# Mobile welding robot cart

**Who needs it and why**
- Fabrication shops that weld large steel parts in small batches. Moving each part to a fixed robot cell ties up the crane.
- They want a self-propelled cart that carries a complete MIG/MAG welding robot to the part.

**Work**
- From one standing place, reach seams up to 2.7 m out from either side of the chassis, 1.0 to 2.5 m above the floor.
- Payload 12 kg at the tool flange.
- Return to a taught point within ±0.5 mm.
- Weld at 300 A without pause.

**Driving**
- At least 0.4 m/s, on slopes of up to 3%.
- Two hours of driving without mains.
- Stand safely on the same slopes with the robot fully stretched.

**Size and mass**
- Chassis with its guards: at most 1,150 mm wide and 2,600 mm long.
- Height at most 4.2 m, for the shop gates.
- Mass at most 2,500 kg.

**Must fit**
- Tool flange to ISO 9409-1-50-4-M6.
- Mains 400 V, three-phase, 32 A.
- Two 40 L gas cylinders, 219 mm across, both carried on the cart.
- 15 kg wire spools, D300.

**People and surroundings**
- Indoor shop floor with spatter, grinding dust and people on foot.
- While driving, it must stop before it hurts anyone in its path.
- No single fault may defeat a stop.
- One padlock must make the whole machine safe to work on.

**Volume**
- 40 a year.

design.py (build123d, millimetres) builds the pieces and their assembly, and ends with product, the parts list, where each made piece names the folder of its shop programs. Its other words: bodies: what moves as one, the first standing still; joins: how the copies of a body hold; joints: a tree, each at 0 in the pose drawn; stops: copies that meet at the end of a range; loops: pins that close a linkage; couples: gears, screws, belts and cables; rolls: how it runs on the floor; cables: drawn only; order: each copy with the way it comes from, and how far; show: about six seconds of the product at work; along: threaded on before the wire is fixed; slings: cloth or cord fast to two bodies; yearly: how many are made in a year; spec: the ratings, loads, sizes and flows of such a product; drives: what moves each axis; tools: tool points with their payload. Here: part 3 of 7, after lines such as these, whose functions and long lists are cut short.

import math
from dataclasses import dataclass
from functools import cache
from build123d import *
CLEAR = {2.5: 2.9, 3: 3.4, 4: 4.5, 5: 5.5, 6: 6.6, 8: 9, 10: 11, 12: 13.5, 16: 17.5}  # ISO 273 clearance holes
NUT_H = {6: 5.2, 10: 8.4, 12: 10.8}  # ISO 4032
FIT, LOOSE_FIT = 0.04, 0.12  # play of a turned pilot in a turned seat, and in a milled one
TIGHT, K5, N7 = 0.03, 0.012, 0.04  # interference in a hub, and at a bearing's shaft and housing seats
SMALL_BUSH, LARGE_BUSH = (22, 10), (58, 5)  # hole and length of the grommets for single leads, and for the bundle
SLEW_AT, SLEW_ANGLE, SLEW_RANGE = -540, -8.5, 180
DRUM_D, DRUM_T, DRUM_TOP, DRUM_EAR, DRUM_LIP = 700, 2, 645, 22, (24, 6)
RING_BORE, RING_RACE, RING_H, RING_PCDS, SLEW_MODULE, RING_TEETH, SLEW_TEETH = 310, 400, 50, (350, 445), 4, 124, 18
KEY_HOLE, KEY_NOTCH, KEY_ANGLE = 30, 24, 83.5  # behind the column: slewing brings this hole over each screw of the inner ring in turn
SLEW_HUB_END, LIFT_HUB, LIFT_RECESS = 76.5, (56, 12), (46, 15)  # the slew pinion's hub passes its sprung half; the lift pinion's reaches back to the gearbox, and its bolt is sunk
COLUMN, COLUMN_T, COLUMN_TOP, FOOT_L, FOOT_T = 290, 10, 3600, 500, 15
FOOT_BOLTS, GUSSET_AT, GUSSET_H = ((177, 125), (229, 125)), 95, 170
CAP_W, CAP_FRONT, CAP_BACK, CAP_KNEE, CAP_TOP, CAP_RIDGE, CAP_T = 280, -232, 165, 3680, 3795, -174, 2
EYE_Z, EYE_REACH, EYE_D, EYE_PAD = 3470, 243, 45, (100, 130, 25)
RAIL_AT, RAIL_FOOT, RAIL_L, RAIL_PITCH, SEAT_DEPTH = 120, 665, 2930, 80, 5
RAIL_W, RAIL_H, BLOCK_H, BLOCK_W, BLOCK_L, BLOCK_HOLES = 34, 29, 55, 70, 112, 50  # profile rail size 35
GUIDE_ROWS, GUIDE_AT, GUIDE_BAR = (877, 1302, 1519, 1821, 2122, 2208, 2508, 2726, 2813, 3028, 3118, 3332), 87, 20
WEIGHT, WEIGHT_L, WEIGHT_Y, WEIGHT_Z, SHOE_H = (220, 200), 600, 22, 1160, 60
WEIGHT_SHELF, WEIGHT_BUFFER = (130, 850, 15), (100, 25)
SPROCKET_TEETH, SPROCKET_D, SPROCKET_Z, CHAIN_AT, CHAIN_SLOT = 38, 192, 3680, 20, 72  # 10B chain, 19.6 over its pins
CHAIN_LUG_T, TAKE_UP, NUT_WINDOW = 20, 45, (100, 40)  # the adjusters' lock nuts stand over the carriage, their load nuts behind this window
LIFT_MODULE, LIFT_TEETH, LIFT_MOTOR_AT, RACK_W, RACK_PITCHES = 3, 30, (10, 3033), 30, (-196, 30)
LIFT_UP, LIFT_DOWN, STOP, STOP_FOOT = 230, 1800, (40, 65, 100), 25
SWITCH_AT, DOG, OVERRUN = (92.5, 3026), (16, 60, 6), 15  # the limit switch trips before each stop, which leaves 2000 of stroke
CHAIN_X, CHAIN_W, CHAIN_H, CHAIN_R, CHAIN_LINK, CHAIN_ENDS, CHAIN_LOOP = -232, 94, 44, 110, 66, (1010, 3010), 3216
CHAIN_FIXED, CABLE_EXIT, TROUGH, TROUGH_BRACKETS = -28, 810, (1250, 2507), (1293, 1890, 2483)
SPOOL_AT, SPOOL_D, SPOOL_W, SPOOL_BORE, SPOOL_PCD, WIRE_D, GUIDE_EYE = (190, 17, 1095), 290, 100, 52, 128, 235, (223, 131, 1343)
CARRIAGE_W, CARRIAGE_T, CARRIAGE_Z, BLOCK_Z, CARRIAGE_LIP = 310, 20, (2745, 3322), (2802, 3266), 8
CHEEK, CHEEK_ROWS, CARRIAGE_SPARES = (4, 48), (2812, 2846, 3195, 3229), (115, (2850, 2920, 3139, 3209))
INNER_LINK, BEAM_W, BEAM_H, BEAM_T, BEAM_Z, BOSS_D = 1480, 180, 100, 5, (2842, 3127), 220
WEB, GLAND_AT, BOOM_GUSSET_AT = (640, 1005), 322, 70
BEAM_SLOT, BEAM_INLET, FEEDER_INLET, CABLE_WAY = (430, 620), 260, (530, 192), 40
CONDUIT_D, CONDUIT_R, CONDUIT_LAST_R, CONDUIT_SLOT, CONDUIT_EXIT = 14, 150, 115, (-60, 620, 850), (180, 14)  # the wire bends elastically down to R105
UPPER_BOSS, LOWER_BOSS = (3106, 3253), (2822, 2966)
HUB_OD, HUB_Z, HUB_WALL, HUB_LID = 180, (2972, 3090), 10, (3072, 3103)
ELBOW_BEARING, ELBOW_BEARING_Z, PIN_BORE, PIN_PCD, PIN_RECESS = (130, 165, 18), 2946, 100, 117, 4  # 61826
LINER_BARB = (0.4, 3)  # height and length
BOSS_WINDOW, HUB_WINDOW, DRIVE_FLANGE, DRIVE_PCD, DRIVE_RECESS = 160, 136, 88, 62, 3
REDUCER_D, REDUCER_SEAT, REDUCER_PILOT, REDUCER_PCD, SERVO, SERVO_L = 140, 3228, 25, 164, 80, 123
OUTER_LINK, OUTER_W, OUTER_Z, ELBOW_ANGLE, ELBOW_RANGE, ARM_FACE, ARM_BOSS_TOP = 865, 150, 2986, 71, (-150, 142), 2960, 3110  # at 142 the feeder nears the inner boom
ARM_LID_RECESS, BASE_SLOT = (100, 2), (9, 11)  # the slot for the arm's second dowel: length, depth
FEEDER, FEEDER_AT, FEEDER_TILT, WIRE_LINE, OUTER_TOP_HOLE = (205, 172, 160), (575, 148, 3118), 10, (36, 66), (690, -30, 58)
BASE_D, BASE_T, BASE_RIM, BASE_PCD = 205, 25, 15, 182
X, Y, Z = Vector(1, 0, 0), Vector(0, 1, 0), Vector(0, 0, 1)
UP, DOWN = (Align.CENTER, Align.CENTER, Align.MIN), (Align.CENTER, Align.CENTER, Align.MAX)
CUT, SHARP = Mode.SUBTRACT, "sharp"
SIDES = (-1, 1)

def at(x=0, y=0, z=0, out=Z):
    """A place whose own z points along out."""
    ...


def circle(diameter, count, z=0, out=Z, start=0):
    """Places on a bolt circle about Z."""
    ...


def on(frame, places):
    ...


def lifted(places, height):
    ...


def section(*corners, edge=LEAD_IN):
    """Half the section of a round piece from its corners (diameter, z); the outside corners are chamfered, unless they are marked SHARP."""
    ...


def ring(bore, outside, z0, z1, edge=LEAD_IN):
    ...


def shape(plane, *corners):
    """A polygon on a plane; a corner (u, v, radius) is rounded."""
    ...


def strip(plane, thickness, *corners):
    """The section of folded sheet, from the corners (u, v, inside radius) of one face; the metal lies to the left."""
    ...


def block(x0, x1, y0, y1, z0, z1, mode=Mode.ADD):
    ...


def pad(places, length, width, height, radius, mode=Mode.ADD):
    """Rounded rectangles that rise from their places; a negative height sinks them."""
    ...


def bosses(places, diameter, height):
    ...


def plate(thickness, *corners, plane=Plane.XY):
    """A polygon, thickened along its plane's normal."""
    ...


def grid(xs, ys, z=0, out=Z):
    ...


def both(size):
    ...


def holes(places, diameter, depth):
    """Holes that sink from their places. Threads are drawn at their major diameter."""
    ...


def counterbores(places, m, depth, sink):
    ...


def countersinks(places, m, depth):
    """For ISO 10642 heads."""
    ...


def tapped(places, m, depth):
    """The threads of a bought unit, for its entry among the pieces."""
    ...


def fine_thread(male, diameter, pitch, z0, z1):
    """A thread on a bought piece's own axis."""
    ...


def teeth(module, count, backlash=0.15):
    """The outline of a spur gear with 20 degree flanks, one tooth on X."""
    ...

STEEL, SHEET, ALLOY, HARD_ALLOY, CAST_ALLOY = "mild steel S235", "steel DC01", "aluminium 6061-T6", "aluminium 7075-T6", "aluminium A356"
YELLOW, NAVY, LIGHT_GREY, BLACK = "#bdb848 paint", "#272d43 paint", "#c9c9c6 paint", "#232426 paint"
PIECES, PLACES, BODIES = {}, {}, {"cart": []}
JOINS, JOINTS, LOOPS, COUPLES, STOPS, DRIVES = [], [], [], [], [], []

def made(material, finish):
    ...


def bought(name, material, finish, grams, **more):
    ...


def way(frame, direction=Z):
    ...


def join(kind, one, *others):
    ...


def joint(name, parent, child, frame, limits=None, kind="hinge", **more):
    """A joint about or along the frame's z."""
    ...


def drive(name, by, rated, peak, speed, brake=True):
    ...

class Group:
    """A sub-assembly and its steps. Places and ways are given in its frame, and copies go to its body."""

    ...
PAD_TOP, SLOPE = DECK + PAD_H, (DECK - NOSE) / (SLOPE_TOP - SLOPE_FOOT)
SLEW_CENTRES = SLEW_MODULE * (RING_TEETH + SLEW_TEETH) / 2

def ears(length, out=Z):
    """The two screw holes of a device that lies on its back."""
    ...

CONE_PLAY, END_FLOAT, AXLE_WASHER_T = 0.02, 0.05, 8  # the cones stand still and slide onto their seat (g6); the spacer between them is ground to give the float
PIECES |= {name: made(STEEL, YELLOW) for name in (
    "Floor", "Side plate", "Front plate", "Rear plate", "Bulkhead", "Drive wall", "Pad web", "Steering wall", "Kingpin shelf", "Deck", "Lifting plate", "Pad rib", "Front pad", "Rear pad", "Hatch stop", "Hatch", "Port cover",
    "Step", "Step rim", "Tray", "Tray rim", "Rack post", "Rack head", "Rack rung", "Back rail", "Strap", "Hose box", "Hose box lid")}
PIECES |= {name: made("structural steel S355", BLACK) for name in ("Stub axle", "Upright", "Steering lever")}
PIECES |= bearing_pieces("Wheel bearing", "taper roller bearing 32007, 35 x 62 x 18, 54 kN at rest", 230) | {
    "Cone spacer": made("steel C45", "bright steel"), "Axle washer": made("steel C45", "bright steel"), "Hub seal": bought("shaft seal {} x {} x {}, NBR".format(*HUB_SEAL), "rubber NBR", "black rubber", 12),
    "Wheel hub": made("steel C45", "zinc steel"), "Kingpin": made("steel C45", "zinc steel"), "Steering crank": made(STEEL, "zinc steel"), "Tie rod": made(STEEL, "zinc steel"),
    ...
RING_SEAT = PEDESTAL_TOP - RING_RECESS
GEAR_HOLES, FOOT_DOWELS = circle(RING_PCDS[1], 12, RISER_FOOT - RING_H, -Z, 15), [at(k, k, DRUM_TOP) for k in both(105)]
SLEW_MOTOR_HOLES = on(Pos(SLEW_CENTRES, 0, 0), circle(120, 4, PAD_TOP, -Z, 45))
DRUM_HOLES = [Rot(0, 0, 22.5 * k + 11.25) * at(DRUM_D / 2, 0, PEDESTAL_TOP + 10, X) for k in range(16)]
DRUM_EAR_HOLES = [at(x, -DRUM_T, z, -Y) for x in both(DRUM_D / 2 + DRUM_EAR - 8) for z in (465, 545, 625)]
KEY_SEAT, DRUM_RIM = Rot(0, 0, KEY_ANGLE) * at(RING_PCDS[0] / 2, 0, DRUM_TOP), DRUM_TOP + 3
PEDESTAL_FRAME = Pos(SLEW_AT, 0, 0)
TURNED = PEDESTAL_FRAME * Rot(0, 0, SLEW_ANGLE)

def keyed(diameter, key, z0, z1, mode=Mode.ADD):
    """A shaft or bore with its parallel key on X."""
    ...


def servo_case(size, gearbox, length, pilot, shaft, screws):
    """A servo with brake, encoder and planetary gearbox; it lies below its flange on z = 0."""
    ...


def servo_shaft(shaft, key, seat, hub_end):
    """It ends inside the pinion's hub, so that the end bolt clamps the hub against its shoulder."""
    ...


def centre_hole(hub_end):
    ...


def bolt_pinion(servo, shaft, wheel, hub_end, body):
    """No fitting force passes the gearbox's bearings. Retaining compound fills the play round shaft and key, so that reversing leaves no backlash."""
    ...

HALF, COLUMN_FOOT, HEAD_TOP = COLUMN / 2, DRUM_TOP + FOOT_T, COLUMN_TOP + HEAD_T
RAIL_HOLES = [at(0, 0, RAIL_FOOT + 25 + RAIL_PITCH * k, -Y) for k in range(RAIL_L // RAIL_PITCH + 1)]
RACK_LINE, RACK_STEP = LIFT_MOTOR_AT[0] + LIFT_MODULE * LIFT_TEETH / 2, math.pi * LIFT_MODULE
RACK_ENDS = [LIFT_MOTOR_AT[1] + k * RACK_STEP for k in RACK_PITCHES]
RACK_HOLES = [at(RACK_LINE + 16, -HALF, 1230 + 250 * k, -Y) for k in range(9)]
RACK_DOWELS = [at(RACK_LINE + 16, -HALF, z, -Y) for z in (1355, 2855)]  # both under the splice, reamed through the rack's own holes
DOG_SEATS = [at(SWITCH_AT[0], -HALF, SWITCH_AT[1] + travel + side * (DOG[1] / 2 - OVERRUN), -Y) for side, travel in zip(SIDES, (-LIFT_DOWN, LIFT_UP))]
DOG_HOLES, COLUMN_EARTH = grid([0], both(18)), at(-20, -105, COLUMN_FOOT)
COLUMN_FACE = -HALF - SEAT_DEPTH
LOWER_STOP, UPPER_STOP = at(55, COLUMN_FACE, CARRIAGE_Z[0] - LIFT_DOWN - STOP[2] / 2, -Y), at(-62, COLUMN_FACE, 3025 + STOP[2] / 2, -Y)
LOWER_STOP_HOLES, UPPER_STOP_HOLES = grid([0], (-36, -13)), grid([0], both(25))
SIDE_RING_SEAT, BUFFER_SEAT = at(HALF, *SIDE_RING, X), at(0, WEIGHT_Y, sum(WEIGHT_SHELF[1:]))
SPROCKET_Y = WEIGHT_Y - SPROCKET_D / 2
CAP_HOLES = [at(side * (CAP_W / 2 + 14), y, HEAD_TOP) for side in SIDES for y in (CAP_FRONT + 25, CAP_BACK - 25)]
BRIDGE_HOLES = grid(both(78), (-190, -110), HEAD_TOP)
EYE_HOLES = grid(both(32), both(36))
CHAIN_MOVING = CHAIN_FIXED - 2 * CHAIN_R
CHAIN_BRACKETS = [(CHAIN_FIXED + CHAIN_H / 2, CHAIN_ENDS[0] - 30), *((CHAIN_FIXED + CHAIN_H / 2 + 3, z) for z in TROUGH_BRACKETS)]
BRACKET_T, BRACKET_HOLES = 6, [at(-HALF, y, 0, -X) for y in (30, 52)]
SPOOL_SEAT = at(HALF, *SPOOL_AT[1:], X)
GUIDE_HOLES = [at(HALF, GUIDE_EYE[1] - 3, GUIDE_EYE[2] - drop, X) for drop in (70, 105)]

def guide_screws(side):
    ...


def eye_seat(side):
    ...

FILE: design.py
def cap_side(side):
    with BuildPart() as cheek:
        extrude(strip(Plane.XZ, CAP_T, *[(side * (CAP_W / 2 - CAP_T), CAP_TOP), (side * (CAP_W / 2 - CAP_T), HEAD_TOP, 2), (side * (CAP_W / 2 + 23), HEAD_TOP)][::side]), 300, both=True)
        extrude(shape(Plane.YZ, (CAP_BACK, COLUMN_TOP), (CAP_BACK, CAP_TOP, 5), (CAP_RIDGE, CAP_TOP, 5), (CAP_FRONT, CAP_KNEE, 5), (CAP_FRONT, COLUMN_TOP)), CAP_W, both=True, mode=Mode.INTERSECT)
        holes(lifted(CAP_HOLES, CAP_T), CLEAR[6], CAP_T)
    return cheek.part


def make_cap_left():
    return cap_side(-1)


def make_cap_right():
    return cap_side(1)


def make_eye_pad():
    with BuildPart() as base:
        pad([at()], *EYE_PAD, 6)
        holes(lifted(EYE_HOLES, EYE_PAD[2]), CLEAR[10], EYE_PAD[2])
    return base.part


def make_lifting_eye():
    tip, half, root = EYE_REACH - HALF, EYE_PAD[1] / 2 - 10, EYE_PAD[2]
    with BuildPart() as eye:
        plate(15, (-half, root), (half, root), (half, tip, 6), (-12, tip, 6), (-half, tip - 42, 6), plane=Plane.YZ.offset(-7.5))
        holes([at(7.5, 19, tip - 36, X)], EYE_D, 15)
    return eye.part


def make_side_ring():
    with BuildPart() as eye:
        revolve(section((0, -9), (8, -9), (8, 0), (20, 0), (16, 6), (0, 6)), Axis.Z)
        with Locations(at(0, 0, 18, X)):
            Torus(13.5, 3.5)
    return eye.part


def rail_section(play, z):
    wide, waist = RAIL_W / 2 + play, RAIL_W / 2 - 4.5 + play
    half = [(wide, 0), (wide, -13), (waist, -17), (waist, -20), (wide, -23), (wide, -RAIL_H + 1.5 - play), (wide - 1.5, -RAIL_H - play)]
    return shape(Plane.XY.offset(z), *half, *((-x, y) for x, y in half[::-1]))


def make_rail_tape():
    with BuildPart() as tape:
        block(-13, 13, -RAIL_H, 0.4 - RAIL_H, RAIL_FOOT, RAIL_FOOT + RAIL_L)
    return tape.part


def make_rail():
    with BuildPart() as rail:
        extrude(rail_section(0, RAIL_FOOT), RAIL_L)
        counterbores(lifted(RAIL_HOLES, RAIL_H), 8, RAIL_H, 12)
        add(make_rail_tape(), mode=CUT)
    return rail.part


BLOCK_THREADS = [at(x, -BLOCK_H, z, -Y) for x in both(BLOCK_HOLES / 2) for z in both(BLOCK_HOLES / 2)]


def make_runner_block():
    with BuildPart() as runner:
        block(-BLOCK_W / 2, BLOCK_W / 2, -BLOCK_H, -7.5, -40, 40)
        block(1 - BLOCK_W / 2, BLOCK_W / 2 - 1, 2.5 - BLOCK_H, -7.5, -BLOCK_L / 2, BLOCK_L / 2)
        extrude(rail_section(0.08, -BLOCK_L), 2 * BLOCK_L, mode=CUT)
        holes(BLOCK_THREADS, 8, 12)
    return runner.part


def make_lift_rack():
    root, tip, slope = RACK_LINE + 1.25 * LIFT_MODULE, RACK_LINE - LIFT_MODULE, math.tan(math.radians(20))
    flank = [(root, RACK_STEP / 4 - 1.25 * LIFT_MODULE * slope), (tip, RACK_STEP / 4 + LIFT_MODULE * slope)]
    tooth = flank + [(x, RACK_STEP - z) for x, z in flank[::-1]]
    row = [(x, LIFT_MOTOR_AT[1] + k * RACK_STEP + z) for k in range(*RACK_PITCHES) for x, z in tooth]
    with BuildPart() as rack:
        plate(RAIL_H, (tip + RACK_W, RACK_ENDS[0]), (root, RACK_ENDS[0]), *row, (root, RACK_ENDS[1]), (tip + RACK_W, RACK_ENDS[1]), plane=Plane.XZ.offset(HALF))
        counterbores(lifted(RACK_HOLES, RAIL_H), 6, RAIL_H, 8)
        holes(lifted(RACK_DOWELS, RAIL_H), 8, RAIL_H)
    return rack.part


def make_switch_dog():  # low enough for the runner blocks to pass over it
    with BuildPart() as dog:
        pad([at()], *DOG, 2)
        countersinks(lifted(DOG_HOLES, DOG[2]), 6, DOG[2])
    return dog.part


def make_lower_stop():
    width, height, length = STOP
    with BuildPart() as stop:
        plate(width, (-length / 2, 0), (length / 2, 0), (length / 2, height), (5, height), (5, STOP_FOOT, 9), (-length / 2, STOP_FOOT), plane=Plane.YZ.offset(-width / 2))
        holes(lifted(LOWER_STOP_HOLES, STOP_FOOT), CLEAR[10], STOP_FOOT)
    return stop.part


def make_upper_stop():
    with BuildPart() as stop:
        Box(STOP[0], STOP[2], 35, align=UP)
        counterbores(lifted(UPPER_STOP_HOLES, 35), 10, 35, 35 - STOP_FOOT)
    return stop.part


def make_guide_bar():
    with BuildPart() as bar:
        block(-GUIDE_BAR / 2, GUIDE_BAR / 2, -GUIDE_BAR / 2, GUIDE_BAR / 2, 840, COLUMN_TOP - 40)
        holes([at(GUIDE_BAR / 2, 0, z, X) for z in GUIDE_ROWS], 8, GUIDE_BAR)
    return bar.part


SHOE_T = HALF - COLUMN_T - WEIGHT[0] / 2 - 1
SHOE_SEATS = [at(side * WEIGHT[0] / 2, 0, z, X * side) for side in SIDES for z in (SHOE_H, WEIGHT_L - SHOE_H)]
SHOE_HOLES = grid(both(45), [0])
ANCHOR_HOLES = grid([0], both(32), WEIGHT_L)


def make_counterweight():
    with BuildPart() as weight:
        Box(*WEIGHT, WEIGHT_L, align=UP)
        holes([seat * p for seat in SHOE_SEATS for p in SHOE_HOLES], 8, 22)
        holes(ANCHOR_HOLES, 12, 42)
    return weight.part


def make_weight_shoe():
    with BuildPart() as shoe:
        Box(2 * GUIDE_AT - GUIDE_BAR - 2, SHOE_H, SHOE_T, align=UP)
        counterbores(lifted(SHOE_HOLES, SHOE_T), 8, SHOE_T, SHOE_T - 14)
    return shoe.part


def make_weight_anchor():
    with BuildPart() as anchor:
        pad([at(z=WEIGHT_L)], 80, 100, 20, 8)
        holes(lifted(ANCHOR_HOLES, 20), CLEAR[12], 20)
        holes(grid(both(CHAIN_AT), [0], WEIGHT_L + 20), 12, 20)
    return anchor.part


def make_chain_bolt():
    with BuildPart() as bolt:
        revolve(section((0, -18), (12, -18), (12, 0), (18, 0), (18, 6), (0, 6)), Axis.Z)
        block(-5, 5, -7, 7, 6, 20)
    return bolt.part


def make_chain_adjuster():
    """Its two nuts take up the chain's wear, and share the load between the two chains."""
    with BuildPart() as bolt:
        revolve(section((0, -35), (12, -35), (12, TAKE_UP + NUT_H[12]), (18, TAKE_UP + NUT_H[12]), (18, TAKE_UP + 17), (0, TAKE_UP + 17)), Axis.Z)
        block(-5, 5, -7, 7, TAKE_UP + 17, TAKE_UP + 31)
    return bolt.part


def make_weight_shelf():
    """It roofs the cables, and carries the counterweight while the chains are off."""
    width, z, thickness = WEIGHT_SHELF
    with BuildPart() as shelf:
        block(COLUMN_T - HALF, HALF - COLUMN_T, WEIGHT_Y - width / 2, WEIGHT_Y + width / 2, z, z + thickness)
        holes([BUFFER_SEAT], 12, thickness)
    return shelf.part


def make_weight_buffer():
    diameter, height = WEIGHT_BUFFER
    with BuildPart() as buffer:
        revolve(section((0, -20), (12, -20), (12, 0), (diameter, 0), (diameter, height), (0, height), edge=1), Axis.Z)
    return buffer.part


def make_chain_bracket():
    with BuildPart() as bracket:
        extrude(strip(Plane.XY, BRACKET_T, (CHAIN_X - CHAIN_W / 2, 0), (-HALF, 0, BRACKET_T), (-HALF, 66)), 22, both=True)
        holes(lifted(BRACKET_HOLES, BRACKET_T), CLEAR[6], BRACKET_T)
        holes([at(CHAIN_X + x, 0, 0, -Y) for x in both(30)], 6, BRACKET_T)
    return bracket.part


def make_trough():
    back, half = CHAIN_FIXED + CHAIN_H / 2 + 3, CHAIN_W / 2 + 7
    with BuildPart() as trough:
        extrude(strip(Plane.XY.offset(TROUGH[0]), 2, (CHAIN_X + half, back - 36), (CHAIN_X + half, back, 2), (CHAIN_X - half, back, 2), (CHAIN_X - half, back - 36)), TROUGH[1] - TROUGH[0])
    return trough.part


CHAIN_SCREWS = [[at(CHAIN_X + x, y + CHAIN_H / 2 - 4, z - 30, -Y) for x in both(30)] for y, z in zip((CHAIN_FIXED, CHAIN_MOVING), CHAIN_ENDS)]


def make_cable_chain():
    middle, runs = CHAIN_FIXED - CHAIN_R, list(zip((CHAIN_FIXED, CHAIN_MOVING), CHAIN_ENDS))
    links = [at(CHAIN_X, y, z) for y, end in runs for z in range(CHAIN_LOOP - CHAIN_LINK // 2, end, -CHAIN_LINK)]
    links += [Pos(CHAIN_X, middle, CHAIN_LOOP) * Rot(18 + 36 * k, 0, 0) * Pos(0, CHAIN_R, 0) for k in range(5)]
    with BuildPart() as chain:
        with BuildSketch(*(Plane.YZ.offset(CHAIN_X + x) for x in (-CHAIN_W / 2, CHAIN_W / 2 - 7))):
            with Locations((middle, CHAIN_LOOP)):
                Circle(CHAIN_R + CHAIN_H / 2)
                Circle(CHAIN_R - CHAIN_H / 2, mode=CUT)
                Rectangle(4 * CHAIN_R, 2 * CHAIN_R, align=(Align.CENTER, Align.MAX), mode=CUT)
            for y, end in runs:
                with Locations((y, CHAIN_LOOP)):
                    Rectangle(CHAIN_H, CHAIN_LOOP - end + 55, align=(Align.CENTER, Align.MAX))
        extrude(amount=7)
        with Locations(*(link * Pos(0, y, 0) for link in links for y in both(CHAIN_H / 2 - 3.5))):
            Box(CHAIN_W - 8, 4, 20)
        for (y, end), screws in zip(runs, CHAIN_SCREWS):
            block(CHAIN_X - CHAIN_W / 2, CHAIN_X + CHAIN_W / 2, y + CHAIN_H / 2 - 4, y + CHAIN_H / 2, end - 55, end - 5)
            holes(screws, CLEAR[6], 4)
    return chain.part


SPOOL_FACE = SPOOL_AT[0] - HALF


def make_spool_brake():
    with BuildPart() as brake:
        revolve(section((0, 0), (SPOOL_PCD + 20, 0), (SPOOL_PCD + 20, 8), (78, 8), (78, SPOOL_FACE - 8.1), (25, SPOOL_FACE - 8.1), (25, SPOOL_FACE + 80), (0, SPOOL_FACE + 80), edge=1), Axis.Z)
        holes(circle(SPOOL_PCD, 3, 8), CLEAR[6], 8)
    return brake.part


def make_spool_hub():
    end = SPOOL_FACE + SPOOL_W
    with BuildPart() as hub:
        revolve(section((25.1, SPOOL_FACE - 8), (110, SPOOL_FACE - 8), (110, SPOOL_FACE), (SPOOL_BORE - 1, SPOOL_FACE), (SPOOL_BORE - 1, end), (48, end), (48, end + 12), (0, end + 12), (0, SPOOL_FACE + 80.1), (25.1, SPOOL_FACE + 80.1)), Axis.Z)
        bosses([at(44.5, 0, SPOOL_FACE)], 9, 12)  # drive pin, EN ISO 544
    return hub.part


def make_spool_nut():
    with BuildPart() as nut:
        revolve(ring(48, 76, SPOOL_FACE + SPOOL_W, SPOOL_FACE + SPOOL_W + 12, edge=1), Axis.Z)
    return nut.part


def make_spool():
    a, b = SPOOL_FACE, SPOOL_FACE + SPOOL_W
    with BuildPart() as spool:
        revolve(section((SPOOL_BORE, a), (SPOOL_D, a), (SPOOL_D, a + 6), (150, a + 6), (150, b - 6), (SPOOL_D, b - 6), (SPOOL_D, b), (SPOOL_BORE, b), edge=1), Axis.Z)
        holes([at(44.5, 0, a, -Z)], 10, 15)
    return spool.part


def make_wire_coil():
    with BuildPart() as coil:
        revolve(ring(150, WIRE_D, SPOOL_FACE + 6, SPOOL_FACE + SPOOL_W - 6, edge=0), Axis.Z)
    return coil.part


def make_wire_guide():
    x, y, z = GUIDE_EYE
    with BuildPart() as guide:
        extrude(strip(Plane.XZ.offset(-y + 3), 4, (x + 24, z), (HALF, z, 4), (HALF, z - 120)), 12, both=True)
        holes(lifted(GUIDE_HOLES, 4), CLEAR[6], 4)
        holes([at(x, y - 3, z)], CLEAR[12], 4)
    return guide.part


def make_conduit_nipple():
    """It keeps the live wire off the column."""
    with BuildPart() as nipple:
        revolve(section((3, -18), (12, -18), (12, 0), (17, 0), (17, 18), (3, 18)), Axis.Z)
    return nipple.part


SLEWING, SLEW_SERVO = "preloaded four-point slewing ring 310 x 504 x 60, sealed, module 4, 124 ground teeth", "braked servo 400 V 750 W, multi-turn absolute encoder, planetary gearbox 50 to 1, 1 arcmin"
SPLIT_PINION = "split anti-backlash pinion module 4, 18 teeth, bore 28, hardened and ground, halves sprung with 40 N m"
GUIDE, SPROCKET, SPOOL_HUB, WIRE = "profile rail and carriage 35, standard, 2930 long, 49.5 kN", "idler sprocket 10B, 38 teeth, with ball bearing, bore 20", "spool hub for D300 with spring drag brake and nut", "welding wire G3Si1 1.2 on spool D300, 15 kg"
PIECES |= {name: made(STEEL, YELLOW) for name in (
    "Pedestal plate", "Drum ring", "Drum lip", "Riser flange", "Riser", "Turntable", "Column foot", "Column back", "Column front", "Upper column front", "Column left", "Column right", "Gusset", "Head frame", "Sprocket bridge", "Sprocket cheek",
    "Eye pad", "Lifting eye", "Lower stop", "Upper stop", "Switch dog", "Chain bracket", "Wire guide", "Weight shelf")}
PIECES |= {name: made(SHEET, YELLOW) for name in ("Drum half", "Cap", "Cap left", "Cap right", "Trough")} | {
    "Nut M6": {"bought": "ISO4032 M6"}, "Nut M12": {"bought": "ISO4032 M12"},
    "Slewing inner ring": bought(SLEWING, "alloy steel", "blackened steel", 18500), "Slewing gear ring": bought(SLEWING, "alloy steel", "blackened steel", 26000),
    "Slew servo case": bought(SLEW_SERVO, "steel", BLACK, 8500), "Slew servo shaft": bought(SLEW_SERVO, "alloy steel", "bright steel", 700, threads=centre_hole(SLEW_HUB_END)),
    "Slew pinion": bought(SPLIT_PINION, "alloy steel", "blackened steel", 780), "Slew pinion sprung half": bought(SPLIT_PINION, "alloy steel", "blackened steel", 420),
    "Sprocket axle": made("steel C45", "zinc steel"), "Sprocket hub": bought(SPROCKET, "bearing steel", "bright steel", 100), "Sprocket": bought(SPROCKET, "steel", "zinc steel", 2100),
    "Rail": bought(GUIDE, "bearing steel", "ground steel", 18500), "Runner block": bought(GUIDE, "bearing steel", "ground steel", 1450, threads=tapped(BLOCK_THREADS, 8, 12)),
    "Rail tape": bought("self-adhesive cover tape for a size 35 rail, 2930 long", "stainless steel", "ground steel", 240),
    "Lift rack": bought("hardened rack module 3, 30 x 29, 2130 long, back painted", "steel C45", YELLOW, 13000),
    "Guide bar": made(STEEL, "bright steel"), "Counterweight": made("cast iron", BLACK), "Weight shoe": made("acetal (POM)", "white plastic"), "Weight anchor": made(STEEL, "zinc steel"),
    "Chain bolt": bought("anchor bolt M12 for 10B chain", "alloy steel", "zinc steel", 40, threads=[fine_thread(True, 12, 1.75, -18, 0)]),
    "Chain adjuster": bought("adjustable anchor bolt M12 x 90 for 10B chain", "alloy steel", "zinc steel", 100, threads=[fine_thread(True, 12, 1.75, -35, TAKE_UP + NUT_H[12])]),
    "Weight buffer": bought("buffer 100 x 25 with M12 stud", "rubber NR", "black rubber", 380, threads=[fine_thread(True, 12, 1.75, -20, 0)]),
    "Side ring": bought("eye bolt M8 x 9", "steel", YELLOW, 45, threads=[fine_thread(True, 8, 1.25, -9, 0)]),
    "Cable chain": bought("cable chain 80 x 36 inside, radius 110, 42 links, with end brackets", "PA6-GF30", "black plastic", 4200),
    "Spool brake": bought(SPOOL_HUB, "steel", "#6d747a paint", 900), "Spool hub": bought(SPOOL_HUB, "PA6", "black plastic", 280, threads=[fine_thread(True, 48, 3, SPOOL_FACE + SPOOL_W + 12, SPOOL_FACE + SPOOL_W)]),
    "Spool nut": bought("spool nut M48", "PA6", "#4a4a44 plastic", 40, threads=[fine_thread(False, 48, 3, SPOOL_FACE + SPOOL_W, SPOOL_FACE + SPOOL_W + 12)]),
    "Spool": bought(WIRE, "PS", "#1d1f2a plastic", 750), "Wire coil": bought(WIRE, "steel", "nickel", 15000),
    "Conduit nipple": bought("insulating conduit nipple M12 with ceramic eye", "PA6-GF30", "grey plastic", 8, threads=[fine_thread(True, 12, 1.75, -18, 0)]),
}


def build_pedestal():
    pedestal = Group("pedestal", PEDESTAL_FRAME, "cart")
    pedestal.weld("Drum ring", Location(), pedestal.put("Pedestal plate"))
    gear = pedestal.step([pedestal.copy("Slewing inner ring", Location()), pedestal.copy("Slewing gear ring", Rot(0, 0, SLEW_ANGLE), "column")], Z, 300)[1]
    pedestal.screws("Cap screw", 12, 55, circle(RING_PCDS[0], 12, RING_SEAT + RING_H - 13, start=15))
    table = Group("turntable", TURNED, "column")
    top = table.weld("Turntable", Location(), table.weld("Riser", Location(), table.put("Riser flange")))
    table.dowels(top, 12, 30, lifted(FOOT_DOWELS, -17))
    join("press", top, table.put(f"Blind grommet {KEY_HOLE}", KEY_SEAT, Z, 10))
    pedestal.take(table)
    pedestal.screws("Cap screw", 12, 55, on(Rot(0, 0, SLEW_ANGLE), lifted(GEAR_HOLES, -13)), "column")
    motor, mesh = Pos(SLEW_CENTRES, 0, PAD_TOP), Rot(0, 0, 180 / SLEW_TEETH - SLEW_ANGLE * RING_TEETH / SLEW_TEETH)
    servo = Group("slew servo", PEDESTAL_FRAME * motor, "slew pinion")
    case, shaft = servo.step([servo.copy("Slew servo case", Location(), "cart"), servo.copy("Slew servo shaft", mesh)], Z, 300)
    wheel, _ = servo.unit(dict.fromkeys(("Slew pinion", "Slew pinion sprung half"), "slew pinion"), mesh)
    bolt_pinion(servo, shaft, wheel, SLEW_HUB_END, "slew pinion")
    pedestal.take(servo, -Z)
    pedestal.screws("Cap screw", 8, 25, lifted(SLEW_MOTOR_HOLES, 12))
    joint("slew", "cart", "column", TURNED, (-SLEW_RANGE - SLEW_ANGLE, SLEW_RANGE - SLEW_ANGLE))
    joint("slew pinion", "cart", "slew pinion", servo.frame)
    COUPLES.append({"follows": "slew pinion", "drive": "slew", "ratio": -RING_TEETH / SLEW_TEETH, "between": [wheel, gear]})
    drive("slew", (case, shaft), 650, 1500, 10)
    pedestal.put("Drum half", come=-Y, travel=400)
    far_half = Group("far drum half", PEDESTAL_FRAME, "cart")
    far_half.weld("Drum lip", Location(), far_half.put("Drum half", Rot(0, 0, 180)))
    pedestal.take(far_half, Y, 400)
    for place in DRUM_HOLES:
        pedestal.screws("Button screw", 6, 12, [place])
    pedestal.screws("Button screw", 6, 12, DRUM_EAR_HOLES)
    pedestal.several("Nut M6", [p * at(0, 0, -2 * DRUM_T, -Z) for p in DRUM_EAR_HOLES], Y, 20)
    return pedestal


def build_column():
    column = Group("column", TURNED, "column")
    foot = column.put("Column foot")
    column.earth(foot, COLUMN_EARTH)
    back = column.weld("Column back", Location(), foot, come=Y)
    sides = [column.weld(name, Location(), foot, back, come=X * side) for name, side in (("Column left", -1), ("Column right", 1))]
    column.weld("Weight shelf", Location(), *sides, come=-Y)
    fronts = [column.weld("Column front", Location(), foot, *sides, come=-Y)]
    fronts.append(column.weld("Upper column front", Location(), *fronts, *sides, come=-Y))
    for side, wall in zip(SIDES, sides):
        for y in both(GUSSET_AT):
            column.weld("Gusset", Pos(0, y, 0) * Rot(0, 0, 90 - 90 * side), foot, wall, come=X * side)
    column.weld("Head frame", Location(), fronts[1], back, *sides)
    column.bush(sides[0], at(-HALF, CHAIN_FIXED, CABLE_EXIT, -X), *LARGE_BUSH)
    column.bush(sides[0], at(COLUMN_T - HALF, CHAIN_FIXED, CABLE_EXIT, X), *LARGE_BUSH, [X * (HALF - COLUMN_T), Z * -300])
    column.put("Weight buffer", BUFFER_SEAT, Z, 2900)
    column.put("Side ring", SIDE_RING_SEAT, X, 30)
    for side in SIDES:
        column.several("Guide bar", [Pos(side * (HALF - COLUMN_T - GUIDE_BAR / 2), WEIGHT_Y + y, 0) for y in both(GUIDE_AT)], Z, 2900)
        column.screws("Button screw", 8, 25, guide_screws(side))
    weight = Group("counterweight", TURNED * Pos(0, WEIGHT_Y, WEIGHT_Z), "counterweight")
    weight.put("Counterweight")
    for seat in SHOE_SEATS:
        weight.put("Weight shoe", seat, Vector(way(seat)), 50)
        weight.screws("Cap screw", 8, 30, on(seat, lifted(SHOE_HOLES, 14)))
    weight.put("Weight anchor")
    weight.screws("Cap screw", 12, 55, lifted(ANCHOR_HOLES, 20))
    weight.several("Chain bolt", grid(both(CHAIN_AT), [0], WEIGHT_L + 20), Z, 40)
    column.take(weight, Z, 2700)
    joint("counterweight", "column", "counterweight", weight.frame, (-LIFT_UP, LIFT_DOWN), "slide")

    bridge = Group("sprocket bridge", TURNED, "column")
    base = bridge.put("Sprocket bridge")
    for x in (-50, 40):
        bridge.weld("Sprocket cheek", at(x, SPROCKET_Y, SPROCKET_Z, X), base)
    for x, hand in zip(both(CHAIN_AT), ("left", "right")):
        place = at(x, SPROCKET_Y, SPROCKET_Z, X)
        bridge.unit({"Sprocket hub": "column", "Sprocket": f"{hand} sprocket"}, place)
        joint(f"{hand} sprocket", "column", f"{hand} sprocket", TURNED * place)
    bridge.put("Sprocket axle", at(0, SPROCKET_Y, SPROCKET_Z, X), -X, 120)
    bridge.put("Axle washer", at(50, SPROCKET_Y, SPROCKET_Z, X), X, 20)
    bridge.screws("Hex bolt", 10, 25, [at(50 + AXLE_WASHER_T, SPROCKET_Y, SPROCKET_Z, X)])
    column.take(bridge)
    column.screws("Cap screw", 8, 20, lifted(BRIDGE_HOLES, 10))
    cap = Group("cap", TURNED, "column")
    hood = cap.put("Cap")
    cap.weld("Cap left", Location(), hood, come=-X)
    cap.weld("Cap right", Location(), hood, come=X)
    column.take(cap)
    column.screws("Button screw", 6, 12, lifted(CAP_HOLES, CAP_T))
    for side in SIDES:
        eye = Group(f"lifting eye {side + 2}", TURNED * eye_seat(side), "column")
        eye.weld("Lifting eye", Location(), eye.put("Eye pad"))
        column.take(eye, X * side, 50)
        column.screws("Hex bolt", 10, 35, on(eye_seat(side), lifted(EYE_HOLES, EYE_PAD[2])))

    column.several("Switch dog", DOG_SEATS, -Y, 30)
    column.screws("Sunk screw", 6, 12, [seat * p for seat in DOG_SEATS for p in lifted(DOG_HOLES, DOG[2])])
    for x in both(RAIL_AT):
        rail = column.put("Rail", Pos(x, -HALF, 0), -Y, 150)
        column.screws("Cap screw", 8, 30, on(Pos(x, -HALF, 0), lifted(RAIL_HOLES, RAIL_H - 12)))
        join("glue", rail, column.put("Rail tape", Pos(x, -HALF, 0), -Y, 150))
        for z in BLOCK_Z[::-1]:
            column.put("Runner block", Pos(x, -HALF, z), -Z, z - RAIL_FOOT + BLOCK_L, "carriage")
    column.put("Lift rack", come=-Y, travel=150)
    column.screws("Cap screw", 6, 30, lifted(RACK_HOLES, RAIL_H - 8))
    column.dowels(fronts[0], 8, 35, lifted(RACK_DOWELS, 1 - COLUMN_T))
    for piece, seat, screws in (("Lower stop", LOWER_STOP, LOWER_STOP_HOLES), ("Upper stop", UPPER_STOP, UPPER_STOP_HOLES)):
        column.put(piece, seat, -Y, 150)
        column.screws("Cap screw", 10, 45, on(seat, lifted(screws, STOP_FOOT)))

    trough = Group("trough", TURNED, "column")
    channel = trough.put("Trough")
    for y, z in CHAIN_BRACKETS[1:]:
        trough.weld("Chain bracket", Pos(0, y, z), channel, come=Y)
    column.take(trough, -X, 100)
    column.put("Chain bracket", Pos(0, *CHAIN_BRACKETS[0]), -X, 100)
    column.screws("Cap screw", 6, 16, [Pos(0, y, z) * p for y, z in CHAIN_BRACKETS for p in lifted(BRACKET_HOLES, BRACKET_T)])
    column.put("Wire guide", come=X, travel=100)
    column.screws("Button screw", 6, 12, lifted(GUIDE_HOLES, 4))
    column.put("Conduit nipple", at(GUIDE_EYE[0], GUIDE_EYE[1] - 3, GUIDE_EYE[2]), Z, 40)
    column.put("Nut M12", at(GUIDE_EYE[0], GUIDE_EYE[1] - 3, GUIDE_EYE[2] - 4, -Z), -Z, 20)
    column.frame = TURNED * SPOOL_SEAT
    joint("spool", "column", "spool", column.frame, holds_by=column.unit({"Spool brake": "column", "Spool hub": "spool"}))
    column.screws("Cap screw", 6, 16, circle(SPOOL_PCD, 3, 8))
    column.unit({"Spool": "spool", "Wire coil": "spool"})
    column.put("Spool nut", body="spool")
    return column


# ---------------------------------------------------------------- carriage and inner boom, in the column's coordinates

CARRIAGE_BACK = -HALF - BLOCK_H
CARRIAGE_FACE, CARRIAGE_RIB = CARRIAGE_BACK - CARRIAGE_T, CARRIAGE_BACK + SEAT_DEPTH
BLOCK_SEATS = ((-CARRIAGE_W / 2, BLOCK_W / 2 - RAIL_AT), (RAIL_AT - BLOCK_W / 2 - 1, CARRIAGE_W / 2))  # the left blocks lie against their shoulder
CHEEK_HOLES = [[at(side * CARRIAGE_W / 2, CARRIAGE_FACE + CARRIAGE_T / 2, z, X * side) for z in CHEEK_ROWS] for side in SIDES]
CHAIN_LUG_Z = CARRIAGE_Z[1]
NUT_WINDOW_SEAT, NUT_COVER_HOLES = at(0, CARRIAGE_FACE, CHAIN_LUG_Z - CHAIN_LUG_T - NUT_WINDOW[1] / 2, -Y), grid(both(35), [-NUT_WINDOW[1] / 2 - 10])
ADJUSTER_SEATS, LIFT_PINION_FACES = grid(both(CHAIN_AT), [SPROCKET_Y - SPROCKET_D / 2], CHAIN_LUG_Z), (CARRIAGE_T + 26, CARRIAGE_T + BLOCK_H - SEAT_DEPTH - 2)
LIFT_MOTOR = at(LIFT_MOTOR_AT[0], CARRIAGE_FACE, LIFT_MOTOR_AT[1], Y)
LIFT_MOTOR_HOLES, LIFT_HUB_END = circle(145, 4, start=45), LIFT_PINION_FACES[1] - LIFT_RECESS[1]
CARRIAGE_HOLES = [Pos(x, -HALF - CARRIAGE_T, z) * p for x in both(RAIL_AT) for z in BLOCK_Z for p in BLOCK_THREADS]
SWITCH_SEAT, CARRIAGE_EARTH = at(SWITCH_AT[0], CARRIAGE_FACE, SWITCH_AT[1], -Y), at(-RAIL_AT, CARRIAGE_FACE, 2935, -Y)
ELBOW_AXIS = Pos(0, -INNER_LINK, 0)
OUTER = TURNED * ELBOW_AXIS * Rot(0, 0, ELBOW_ANGLE - 90)
SERVO_HOLES = circle(90, 4, UPPER_BOSS[1], start=45)
LID_D, LID_T = 213, 6
LID_HOLES = circle(181, 4, LOWER_BOSS[0] + LID_T, -Z, 45)
BOSS_CLAMPS, HUB_CLAMPS = circle(202, 2, BEAM_Z[0] + BEAM_H), circle(148, 4, HUB_Z[0], -Z)  # they hold the weldments on the mill


def saddle_depth(boss, width):
    """How far from a boss's axis the side plates of a beam end."""
    return math.sqrt((boss / 2) ** 2 - (width / 2 - BEAM_T) ** 2)


def carriage_blank():
    thickness, (x, rows) = CARRIAGE_T + SEAT_DEPTH, CARRIAGE_SPARES
    with BuildPart() as base:
        pad([at(0, CARRIAGE_RIB, sum(CARRIAGE_Z) / 2, -Y)], CARRIAGE_W, CARRIAGE_Z[1] - CARRIAGE_Z[0], thickness, 4)
        holes(CARRIAGE_HOLES + [at(side * x, CARRIAGE_FACE, z, -Y) for side in SIDES for z in rows], CLEAR[8], thickness)
        holes([LIFT_MOTOR * at(out=-Z)], 112, thickness)  # room to set the backlash
        holes(on(LIFT_MOTOR, [p * at(out=-Z) for p in LIFT_MOTOR_HOLES]), 8, thickness)
        holes(on(SWITCH_SEAT, ears(44)), 4, thickness)
        holes([SWITCH_SEAT], 13, thickness)
        pad([NUT_WINDOW_SEAT], *NUT_WINDOW, -thickness, 8, CUT)
        holes(on(NUT_WINDOW_SEAT, NUT_COVER_HOLES), 5, thickness)
        holes(sum(CHEEK_HOLES, []), 5, 12)
    return base.part


def make_carriage_plate():
    """The runner blocks' seats are milled in one setting after the boom is welded on, and stay bare."""
    with BuildPart() as base:
        add(carriage_blank())
        for x0, x1 in BLOCK_SEATS:
            block(x0, x1, CARRIAGE_BACK, CARRIAGE_RIB, *CARRIAGE_Z, CUT)
    return base.part


def make_nut_cover():
    with BuildPart() as cover:
        pad([at(0, -8)], NUT_WINDOW[0] + 10, NUT_WINDOW[1] + 24, 2, 3)
        holes(lifted(NUT_COVER_HOLES, 2), CLEAR[5], 2)
    return cover.part


def make_carriage_lip():
    with BuildPart() as lip:
        block(-CARRIAGE_W / 2, CARRIAGE_W / 2, CARRIAGE_FACE - 10, CARRIAGE_FACE, 0, CARRIAGE_LIP)
    return lip.part


def make_carriage_cheek():
    """It guards the runner blocks."""
    thickness, depth = CHEEK
    with BuildPart() as cheek:
        pad([at(0, CARRIAGE_FACE + depth / 2, sum(CARRIAGE_Z) / 2, X)], depth, CARRIAGE_Z[1] - CARRIAGE_Z[0], thickness, 3)
        holes(lifted(CHEEK_HOLES[1], thickness - CARRIAGE_W / 2), CLEAR[5], thickness)
    return cheek.part

def beam_flange(slot=False, lead=False):
    with BuildPart() as flange:
        block(-BEAM_W / 2, BEAM_W / 2, saddle_depth(BOSS_D, BEAM_W) - INNER_LINK, CARRIAGE_FACE, 0, BEAM_T)
        holes([ELBOW_AXIS * at(z=BEAM_T)], BOSS_D, BEAM_T)
        if slot:
            pad([at(0, -sum(BEAM_SLOT) / 2, 0)], 60, BEAM_SLOT[1] - BEAM_SLOT[0], BEAM_T, 25, CUT)
            x, near, far = CONDUIT_SLOT
            pad([at(x, -(near + far) / 2, 0)], 2 * CONDUIT_D, far - near, BEAM_T, CONDUIT_D - 1, CUT)
        if lead:
            holes([ELBOW_AXIS * at(-40, 140, BEAM_T)], 22, BEAM_T)  # for the elbow servo's cable
    return flange.part


def make_beam_flange():
    return beam_flange()


def make_top_beam_flange():
    return beam_flange(lead=True)


def make_pierced_beam_flange():
    return beam_flange(slot=True)


def beam_side(hole=0, where=0):
    with BuildPart() as side:
        block(-BEAM_T / 2, BEAM_T / 2, saddle_depth(BOSS_D, BEAM_W) - INNER_LINK, CARRIAGE_FACE, BEAM_T, BEAM_H - BEAM_T)
        if hole:
            holes([at(BEAM_T / 2, -where, BEAM_H / 2, X)], hole, BEAM_T)
    return side.part


def make_beam_side():
    return beam_side()


def make_pierced_beam_side():
    return beam_side(38, GLAND_AT)


def make_inlet_beam_side():
    return beam_side(58, BEAM_INLET)


def make_beam_grommet():
    with BuildPart() as grommet:
        revolve(section((15, -10), (38, -10), (38, 0), (48, 0), (44, 8), (24, 14), (15, 14)), Axis.Z)
    return grommet.part


def make_boom_web():
    (near, far), low, high = WEB, BEAM_Z[0] + BEAM_H, BEAM_Z[1]
    with BuildPart() as web:
        plate(12, (-near, low), (-near, high), (-far, high), (40 - far, high - 45, 40), (40 - far, low + 45, 40), (-far, low), plane=Plane.YZ.offset(-6))
    return web.part


def make_boom_gusset():
    top = BEAM_Z[1] + BEAM_H
    with BuildPart() as gusset:
        plate(10, (CARRIAGE_FACE, top), (CARRIAGE_FACE, top + 75), (CARRIAGE_FACE - 10, top + 75), (CARRIAGE_FACE - 130, top + 10), (CARRIAGE_FACE - 130, top), plane=Plane.YZ.offset(-5))
    return gusset.part


def upper_boss(stock=0):
    """The stock stays in the reducer's seat until the carriage is welded; then this seat and the bearing's are bored in line."""
    (low, top), seat, bore, body = UPPER_BOSS, REDUCER_SEAT + stock, REDUCER_D - 2 * stock, REDUCER_D - 4
    pilot_end = REDUCER_SEAT - REDUCER_PILOT - 2
    with BuildPart() as boss:
        revolve(section((DRIVE_FLANGE + 4, low), (104, low), (130, BEAM_Z[1]), (BOSS_D, BEAM_Z[1]), (BOSS_D, top), (REDUCER_PCD + 22, top), (REDUCER_PCD + 22, seat), (bore, seat), (bore, pilot_end), (body, pilot_end, SHARP),
                        (body, BEAM_Z[1] + 10), (DRIVE_FLANGE + 4, BEAM_Z[1] + 10)), Axis.Z)
        holes(circle(REDUCER_PCD, 8, seat), 8, 20 + stock)
    return boss.part


def make_upper_boss():
    return upper_boss()


def boss_window():
    """It opens the boss to the beam over nearly its whole width and height, so that the cables meet no edge."""
    with BuildSketch(Plane(at(0, 0, BEAM_Z[0] + BEAM_H / 2, Y))) as window:
        RectangleRounded(BOSS_WINDOW, BEAM_H - 2 * BEAM_T, 12)
    return window.sketch


def lower_boss(stock=0):
    (low, top), seat, room, shoulder = LOWER_BOSS, ELBOW_BEARING[1] + FIT - 2 * stock, ELBOW_BEARING[1] + 1, BEAM_Z[0] + BEAM_H
    with BuildPart() as boss:
        revolve(section((LID_D + 1, low), (BOSS_D, low), (BOSS_D, shoulder), (HUB_OD + 4, shoulder), (HUB_OD + 4, top), (seat, top), (seat, shoulder - 1 + (room - seat) / 2), (room, shoulder - 1),
                        (room, low + LID_T), (LID_D + 1, low + LID_T)), Axis.Z)
        holes(LID_HOLES, 6, 14)
        holes(BOSS_CLAMPS, CLEAR[8], shoulder - low)
        extrude(boss_window(), BOSS_D, mode=CUT)
    return boss.part


def make_lower_boss():
    return lower_boss()


def make_boss_lid():
    with BuildPart() as lid:
        bosses([at(z=LOWER_BOSS[0])], LID_D, LID_T)
        countersinks(lifted(LID_HOLES, LID_T), 6, LID_T)
    return lid.part


def make_chain_lug():
    with BuildPart() as lug:
        block(-38, 38, CARRIAGE_RIB, COLUMN_FACE - 4, CHAIN_LUG_Z - CHAIN_LUG_T, CHAIN_LUG_Z)
        holes(ADJUSTER_SEATS, CLEAR[12], CHAIN_LUG_T)
    return lug.part


def make_stop_lug():
    top = UPPER_STOP.position.Z - STOP[2] / 2 - LIFT_UP
    with BuildPart() as lug:
        block(-76, -46, CARRIAGE_RIB, COLUMN_FACE - 10, top - 20, top)
    return lug.part


def make_chain_carrier():
    with BuildPart() as carrier:
        pad([at((CHAIN_X - CHAIN_W / 2 - 105) / 2, CARRIAGE_FACE, CHAIN_ENDS[1] - 30, -Y)], -105 - CHAIN_X + CHAIN_W / 2, 50, 6, 4)
        holes(lifted(CHAIN_SCREWS[1], -4), 6, 6)
    return carrier.part


def make_lift_servo_case():
    return servo_case(130, 130, 330, 110, 36, LIFT_MOTOR_HOLES)


def make_lift_servo_shaft():
    return servo_shaft(36, 10, LIFT_HUB[1], LIFT_HUB_END)


def make_lift_pinion():
    (low, top), (outside, seat) = LIFT_PINION_FACES, LIFT_HUB
    with BuildPart() as gear:
        extrude(Pos(0, 0, low) * teeth(LIFT_MODULE, LIFT_TEETH, 0.3), top - low)
        bosses([at(z=seat)], outside, low - seat)
        holes([at(z=top)], *LIFT_RECESS)
        keyed(32, 10, seat, top, CUT)
    return gear.part


def make_limit_switch():
    """Its head reaches through the carriage plate, and passes 2 over the dogs on the column."""
    with BuildPart() as switch:
        bosses([at(out=-Z)], 12, CARRIAGE_T + BLOCK_H - DOG[2] - 2)
        pad([at()], 28, 44, 26, 3)
        pad([at()], 16, 74, 2, 3)
        holes(lifted(ears(44), 2), CLEAR[4], 2)
    return switch.part


# ---------------------------------------------------------------- boom elbow and outer link; X runs along the link

PIN_FOOT, PIN_TOP, HUB_FLOOR, DRIVE_FACE = ELBOW_BEARING_Z - 8, HUB_Z[0] + PIN_RECESS, OUTER_Z + BEAM_T, HUB_LID[1] - DRIVE_RECESS
LINER_NECK = (PIN_BORE + 0.1, PIN_BORE + 2 * LINER_BARB[0], PIN_FOOT, PIN_TOP + 0.2)  # diameters of the seat and the barb, and the seat's ends
PIN_HOLES, DRIVE_HOLES = circle(PIN_PCD, 8, PIN_FOOT, -Z), circle(DRIVE_PCD, 8, DRIVE_FACE, -Z)
BASE_HOLES = circle(BASE_PCD, 8, ARM_FACE + 15, start=22.5)
BASE_DOWELS, ARM_LID_HOLES = circle(BASE_PCD, 2), circle(HUB_OD - HUB_WALL, 4, ARM_BOSS_TOP, start=45)
SHELF_HOLES = grid((520, 630), (15, 50), OUTER_Z + BEAM_H)
FEEDER_HOLES = grid((580, 660), (100, 200), OUTER_Z + BEAM_H, -Z)
FEEDER_FRAME = Pos(*FEEDER_AT) * Rot(0, FEEDER_TILT, 0)
SHELF_TOP = OUTER_Z + BEAM_H + 6
WIRE_INLET, FEEDER_SCREWS = at(-FEEDER[0] / 2, *WIRE_LINE, -X), [at(x, -FEEDER[1] / 2, 40, -Y) for x in both(92)]
FEED_ROLL, TORCH_SOCKET = at(20, WIRE_LINE[0] - 14, WIRE_LINE[1] - 20, Y), at(FEEDER[0] / 2 + 8, *WIRE_LINE, X)


def hub_window():
    with BuildSketch(Plane(at(0, 0, HUB_FLOOR + 40, X))) as window:
        RectangleRounded(HUB_WINDOW, 80, 12)
    return window.sketch


def hub(stock=0):
    """The stock stays in the pin's recess until the link is welded; then this recess and the lid's are bored in line."""
    (low, top), recess, floor = HUB_Z, ELBOW_BEARING[0] + LOOSE_FIT - 2 * stock, PIN_TOP - stock
    with BuildPart() as barrel:
        revolve(section((recess, low), (HUB_OD, low), (HUB_OD, top), (HUB_OD - 2 * HUB_WALL, top), (HUB_OD - 2 * HUB_WALL, HUB_FLOOR), (PIN_BORE + 1, HUB_FLOOR), (PIN_BORE + 1, floor, SHARP), (recess, floor)), Axis.Z)
        holes(PIN_HOLES, 6, HUB_FLOOR - PIN_FOOT)
        holes(HUB_CLAMPS, CLEAR[6], HUB_FLOOR - low)
        extrude(hub_window(), HUB_OD, mode=CUT)
    return barrel.part


def make_hub():
    return hub()


def hub_lid(stock=0):
    (low, top), rim, bore = HUB_LID, HUB_Z[1], HUB_OD - 2 * HUB_WALL - 0.2
    recess, floor = DRIVE_FLANGE + FIT - 2 * stock, DRIVE_FACE + stock
    with BuildPart() as lid:
        revolve(section((30, low), (100, low), (100, low + 10), (bore, low + 10), (bore, rim), (HUB_OD - 12, rim), (HUB_OD - 12, rim + 4), (130, rim + 4), (126, top), (recess, top), (recess, floor), (30, floor, SHARP)), Axis.Z)
        holes(lifted(DRIVE_HOLES, DRIVE_FACE - low), CLEAR[10], top - low)
    return lid.part


def make_hub_lid():
    return hub_lid()


def make_elbow_pin():
    seat = ELBOW_BEARING[0] + 2 * K5
    with BuildPart() as pin:
        revolve(section((PIN_BORE, PIN_FOOT), (ELBOW_BEARING[0] + 10, PIN_FOOT), (ELBOW_BEARING[0] + 10, ELBOW_BEARING_Z), (seat, ELBOW_BEARING_Z), (seat, PIN_TOP), (PIN_BORE, PIN_TOP)), Axis.Z)
        counterbores(PIN_HOLES, 6, PIN_TOP - PIN_FOOT, 7)
    return pin.part


def make_pin_liner():
    """The cables and the wire's conduit slide in it. Its barb snaps over the pin's upper end, and holds it when the cold has shrunk it."""
    low, top, bore = PIN_FOOT - 4, HUB_FLOOR + 3, PIN_BORE - 8
    seat, barb, collar, catch = LINER_NECK
    with BuildPart() as liner:
        revolve(section((bore + 6, low), (PIN_BORE + 5, low), (PIN_BORE + 5, collar), (seat, collar), (seat, catch), (barb, catch, SHARP), (seat, catch + LINER_BARB[1]),
                        (seat, top), (bore + 5, top), (bore, top - 6), (bore, low + 7)), Axis.Z)
    return liner.part


def make_pin_spacer():
    with BuildPart() as spacer:
        revolve(ring(ELBOW_BEARING[0] + 0.2, ELBOW_BEARING[0] + 10, ELBOW_BEARING_Z + ELBOW_BEARING[2], HUB_Z[0]), Axis.Z)
    return spacer.part


def make_elbow_seal():  # drawn free: the hub squeezes it by a seventh
    with BuildPart() as felt:
        revolve(ring(ELBOW_BEARING[1] + 2, HUB_OD - 1, LOWER_BOSS[1], HUB_Z[0] + 1, edge=0), Axis.Z)
    return felt.part


def make_reducer_housing():
    low = BEAM_Z[1] + 12
    with BuildPart() as housing:
        revolve(section((100.1, low), (REDUCER_D - 6, low), (REDUCER_D - 6, REDUCER_SEAT - REDUCER_PILOT), (REDUCER_D - FIT, REDUCER_SEAT - REDUCER_PILOT), (REDUCER_D - FIT, REDUCER_SEAT),
                        (REDUCER_PCD + 20, REDUCER_SEAT), (REDUCER_PCD + 20, REDUCER_SEAT + 12), (116, REDUCER_SEAT + 12), (116, UPPER_BOSS[1]),
                        (70, UPPER_BOSS[1]), (70, UPPER_BOSS[1] - 4), (34.1, UPPER_BOSS[1] - 4), (34.1, low + 50), (100.1, low + 50), edge=1), Axis.Z)
        holes(circle(REDUCER_PCD, 8, REDUCER_SEAT + 12), CLEAR[8], 12)
        holes(SERVO_HOLES, 5, 12)
    return housing.part


def make_reducer_output():
    low = BEAM_Z[1] + 12
    with BuildPart() as output:
        revolve(section((0, DRIVE_FACE), (DRIVE_FLANGE, DRIVE_FACE), (DRIVE_FLANGE, low), (100, low), (100, low + 49.9), (44.6, low + 49.9), (44.6, low + 12), (0, low + 12)), Axis.Z)
        holes(DRIVE_HOLES, 10, 22)
    return output.part


def make_reducer_input():
    low = BEAM_Z[1] + 12
    with BuildPart() as coupling:
        revolve(section((0, low + 12.1), (44, low + 12.1), (44, low + 49.9), (34, low + 49.9), (34, UPPER_BOSS[1] - 6), (0, UPPER_BOSS[1] - 6)), Axis.Z)
        keyed(19, 6, UPPER_BOSS[1] - 36, UPPER_BOSS[1], CUT)
    return coupling.part


def make_elbow_servo_case():
    foot = UPPER_BOSS[1]
    with BuildPart() as case:
        pad([at(z=foot)], SERVO, SERVO, SERVO_L, 6)
        pad([p * Pos(3, 0, 8) for p in SERVO_HOLES], 20, 20, SERVO_L, 4, CUT)
        bosses([at(z=foot - 3)], 70 - FIT, 3)
        holes([at(0, 0, foot - 3, -Z)], 19.1, 13)
        holes([at(z=foot + 100)], 44.2, 90)
        holes(lifted(SERVO_HOLES, 8), CLEAR[5], 8)
        bosses([at(SERVO / 2, 0, foot + z, X) for z in (35, 63, 92)], 16, 9)
    return case.part


def make_elbow_servo_rotor():
    foot = UPPER_BOSS[1]
    with BuildPart() as rotor:
        keyed(19 - FIT / 2, 6, foot - 35, foot - 7)
        revolve(section((0, foot - 7), (19, foot - 7), (19, foot + 10.1), (44, foot + 10.1), (44, foot + 99.9), (0, foot + 99.9), edge=0), Axis.Z)
    return rotor.part


def outer_flange(top):
    end = saddle_depth(HUB_OD, OUTER_W)
    with BuildPart() as flange:
        block(end, OUTER_LINK - end, -OUTER_W / 2, OUTER_W / 2, 0, BEAM_T)
        holes(grid((0, OUTER_LINK), [0], BEAM_T), HUB_OD, BEAM_T)
        if top:
            holes(lifted(SHELF_HOLES, BEAM_T - OUTER_Z - BEAM_H), 5, BEAM_T)
            holes([at(*OUTER_TOP_HOLE[:2], BEAM_T)], OUTER_TOP_HOLE[2], BEAM_T)
            holes([at(*CONDUIT_EXIT, BEAM_T)], LARGE_BUSH[0], BEAM_T)
    return flange.part


def make_outer_top():
    return outer_flange(True)


def make_outer_bottom():
    return outer_flange(False)


def outer_side(far):
    end = saddle_depth(HUB_OD, OUTER_W)
    with BuildPart() as side:
        block(end, OUTER_LINK - end, -BEAM_T / 2, BEAM_T / 2, BEAM_T, BEAM_H - BEAM_T)
        holes([at(168, -BEAM_T / 2, BEAM_H / 2, -Y)], LARGE_BUSH[0], BEAM_T)
        holes([at(x, -BEAM_T / 2, z + dz, -Y) for x, z in ((440, 64), (542, 46), (646, 28)) for dz in both(15)], 5.5, BEAM_T)
        if far:
            holes([at(FEEDER_INLET[0] - 35, -BEAM_T / 2, BEAM_H / 2, -Y)], LARGE_BUSH[0], BEAM_T)
    return side.part


def make_outer_side():
    return outer_side(False)


def make_outer_far_side():
    return outer_side(True)


def make_arm_boss():
    with BuildPart() as boss:
        revolve(ring(HUB_OD - 2 * HUB_WALL, HUB_OD, ARM_FACE + 15, ARM_BOSS_TOP - 12, edge=0), Axis.Z)
        holes([at(-HUB_OD / 2, 0, OUTER_Z + BEAM_H / 2 + 18, -X)], 25, 20)  # cable way
        holes(lifted(ARM_LID_HOLES, -12), 4, 12)
    return boss.part


def arm_flange_blank():
    with BuildPart() as flange:
        revolve(ring(110, BASE_D, ARM_FACE, ARM_FACE + 15, edge=0), Axis.Z)
        holes(BASE_HOLES, 8, 15)
        holes(lifted(BASE_DOWELS[:1], ARM_FACE + 15), 6, 15)
    return flange.part


def base_slot():
    """The second dowel's slot points at the first dowel, so that the distance between the two needs no close limit."""
    with BuildSketch(Plane(BASE_DOWELS[1] * Pos(0, 0, ARM_FACE))) as slot:
        SlotOverall(BASE_SLOT[0], 6 + FIT)
    return slot.sketch


def make_arm_flange():
    with BuildPart() as flange:
        add(arm_flange_blank())
        extrude(base_slot(), BASE_SLOT[1], mode=CUT)
    return flange.part


def arm_lid_blank():
    with BuildPart() as lid:
        bosses([at(z=ARM_BOSS_TOP - 12)], BASE_D, 12)
        countersinks(ARM_LID_HOLES, 4, 12)  # it comes off for the arm's plug
    return lid.part


def make_arm_boss_lid():
    with BuildPart() as lid:
        add(arm_lid_blank())
        holes([at(z=ARM_BOSS_TOP)], *ARM_LID_RECESS)
    return lid.part


def make_feeder_shelf():
    with BuildPart() as shelf:
        pad([at(600, 119, SHELF_TOP)], 200, 230, -6, 10)
        holes(lifted(SHELF_HOLES, 6), CLEAR[5], 6)
        holes(FEEDER_HOLES, CLEAR[6], 6)
        holes([at(*FEEDER_INLET, SHELF_TOP)], CABLE_WAY, 6)
    return shelf.part


def make_feeder_foot():
    """It insulates the feeder from the boom; its threads are brass inserts."""
    x, y, z = FEEDER_AT
    rise = math.tan(math.radians(FEEDER_TILT))
    with BuildPart() as foot:
        plate(140, (x - 90, SHELF_TOP), (x + 100, SHELF_TOP), (x + 100, z - 100 * rise), (x - 90, z + 90 * rise), plane=Plane.XZ.offset(-y - 70))
        holes(lifted(FEEDER_HOLES, -6), 6, 9)
        holes([at(*FEEDER_INLET, SHELF_TOP, -Z)], CABLE_WAY, 60)
    return foot.part


def make_feeder_case():
    length, width, height = FEEDER
    with BuildPart() as case:
        extrude(shape(Plane.YZ, (-width / 2, 0), (width / 2, 0), (width / 2, height, 18), (-width / 2, height, 18)), length / 2, both=True)
        extrude(shape(Plane.YZ.offset(2 - length / 2), (2 - width / 2, 2), (width / 2 - 2, 2), (width / 2 - 2, height - 2, 16), (2 - width / 2, height - 2, 16)), length, mode=CUT)
        pad([at(x, side * width / 2, 50 + 15 * k, Y * side) for x in both(44) for k in range(4) for side in SIDES], 68, 8, 4, 3)
        holes([at(FEEDER_INLET[0] - FEEDER_AT[0], FEEDER_INLET[1] - FEEDER_AT[1], 2)], CABLE_WAY, 2)
        bosses([WIRE_INLET], 22, 20)  # the conduit swivels in this inlet, whose tube leads on to the rolls
        bosses([WIRE_INLET * at(out=-Z)], 12, length / 2 - 42)
        holes(lifted([WIRE_INLET], 20), 3, length / 2)
        bosses(FEEDER_SCREWS, 12, 4)  # slotted screws that shut the hinged side
        pad(lifted(FEEDER_SCREWS, 4), 14, 1.2, -1.5, 0.3, CUT)
    return case.part


def make_feeder_front():
    length, width, height = FEEDER
    face, (y, z) = length / 2 + 8, WIRE_LINE
    with BuildPart() as front:
        extrude(shape(Plane.YZ.offset(length / 2), (-width / 2, 0), (width / 2, 0), (width / 2, height, 18), (-width / 2, height, 18)), 8)
        pad([at(face, -35, 120, X)], 60, 50, 10, 6)
        bosses([at(face, across, 25, X) for across in (-40, -10)], 16, 16)
        bosses([at(face + 10, -35, 120, X)], 24, 10)
        with BuildLine() as pipe:  # it takes the gas from the valve to the torch socket
            FilletPolyline((face + 16, -10, 25), (face + 28, -10, 25), (face + 28, -10, z), (face + 28, y - 22, z), radius=10)
        with BuildSketch(Plane(at(face + 16, -10, 25, X))):
            Circle(4)
        sweep(path=pipe.line)
    return front.part


def make_feeder_hinge():
    with BuildPart() as hinge:
        pad([at()], 48, 34, 4, 3)
        bosses([at(-24, 0, 5, X)], 9, 48)
    return hinge.part


def make_torch_socket():  # Euro central connector
    with BuildPart() as socket:
        pad([at()], 54, 66, 6, 8)
        revolve(section((4, 6), (44, 6), (44, 34), (4, 34), edge=1), Axis.Z)
    return socket.part


def make_feed_motor():
    y, z = WIRE_LINE
    with BuildPart() as motor:
        block(-70, 85, y - 26, y - 14, 2, 120)
        bosses([at(20, y - 26, z - 20, -Y)], 74, 26)
        bosses([at(20, y - 74, z + 15, -X)], 50, 110)
        block(0, 40, y - 82, y - 42, z - 25, z + 11)
        block(-30, 60, y - 14, y + 12, z + 39, z + 51)  # pressure arm
        bosses([at(20, y - 14, z + 19, Y)], 37, 24)  # pressure roll
        bosses([at(x, y, z, X) for x in (-42, 43)], 32, 40)  # guide tubes
        holes([at(83, y, z, X)], 3, 125)  # the wire's way
        holes([FEED_ROLL], 12.1, 30)
    return motor.part
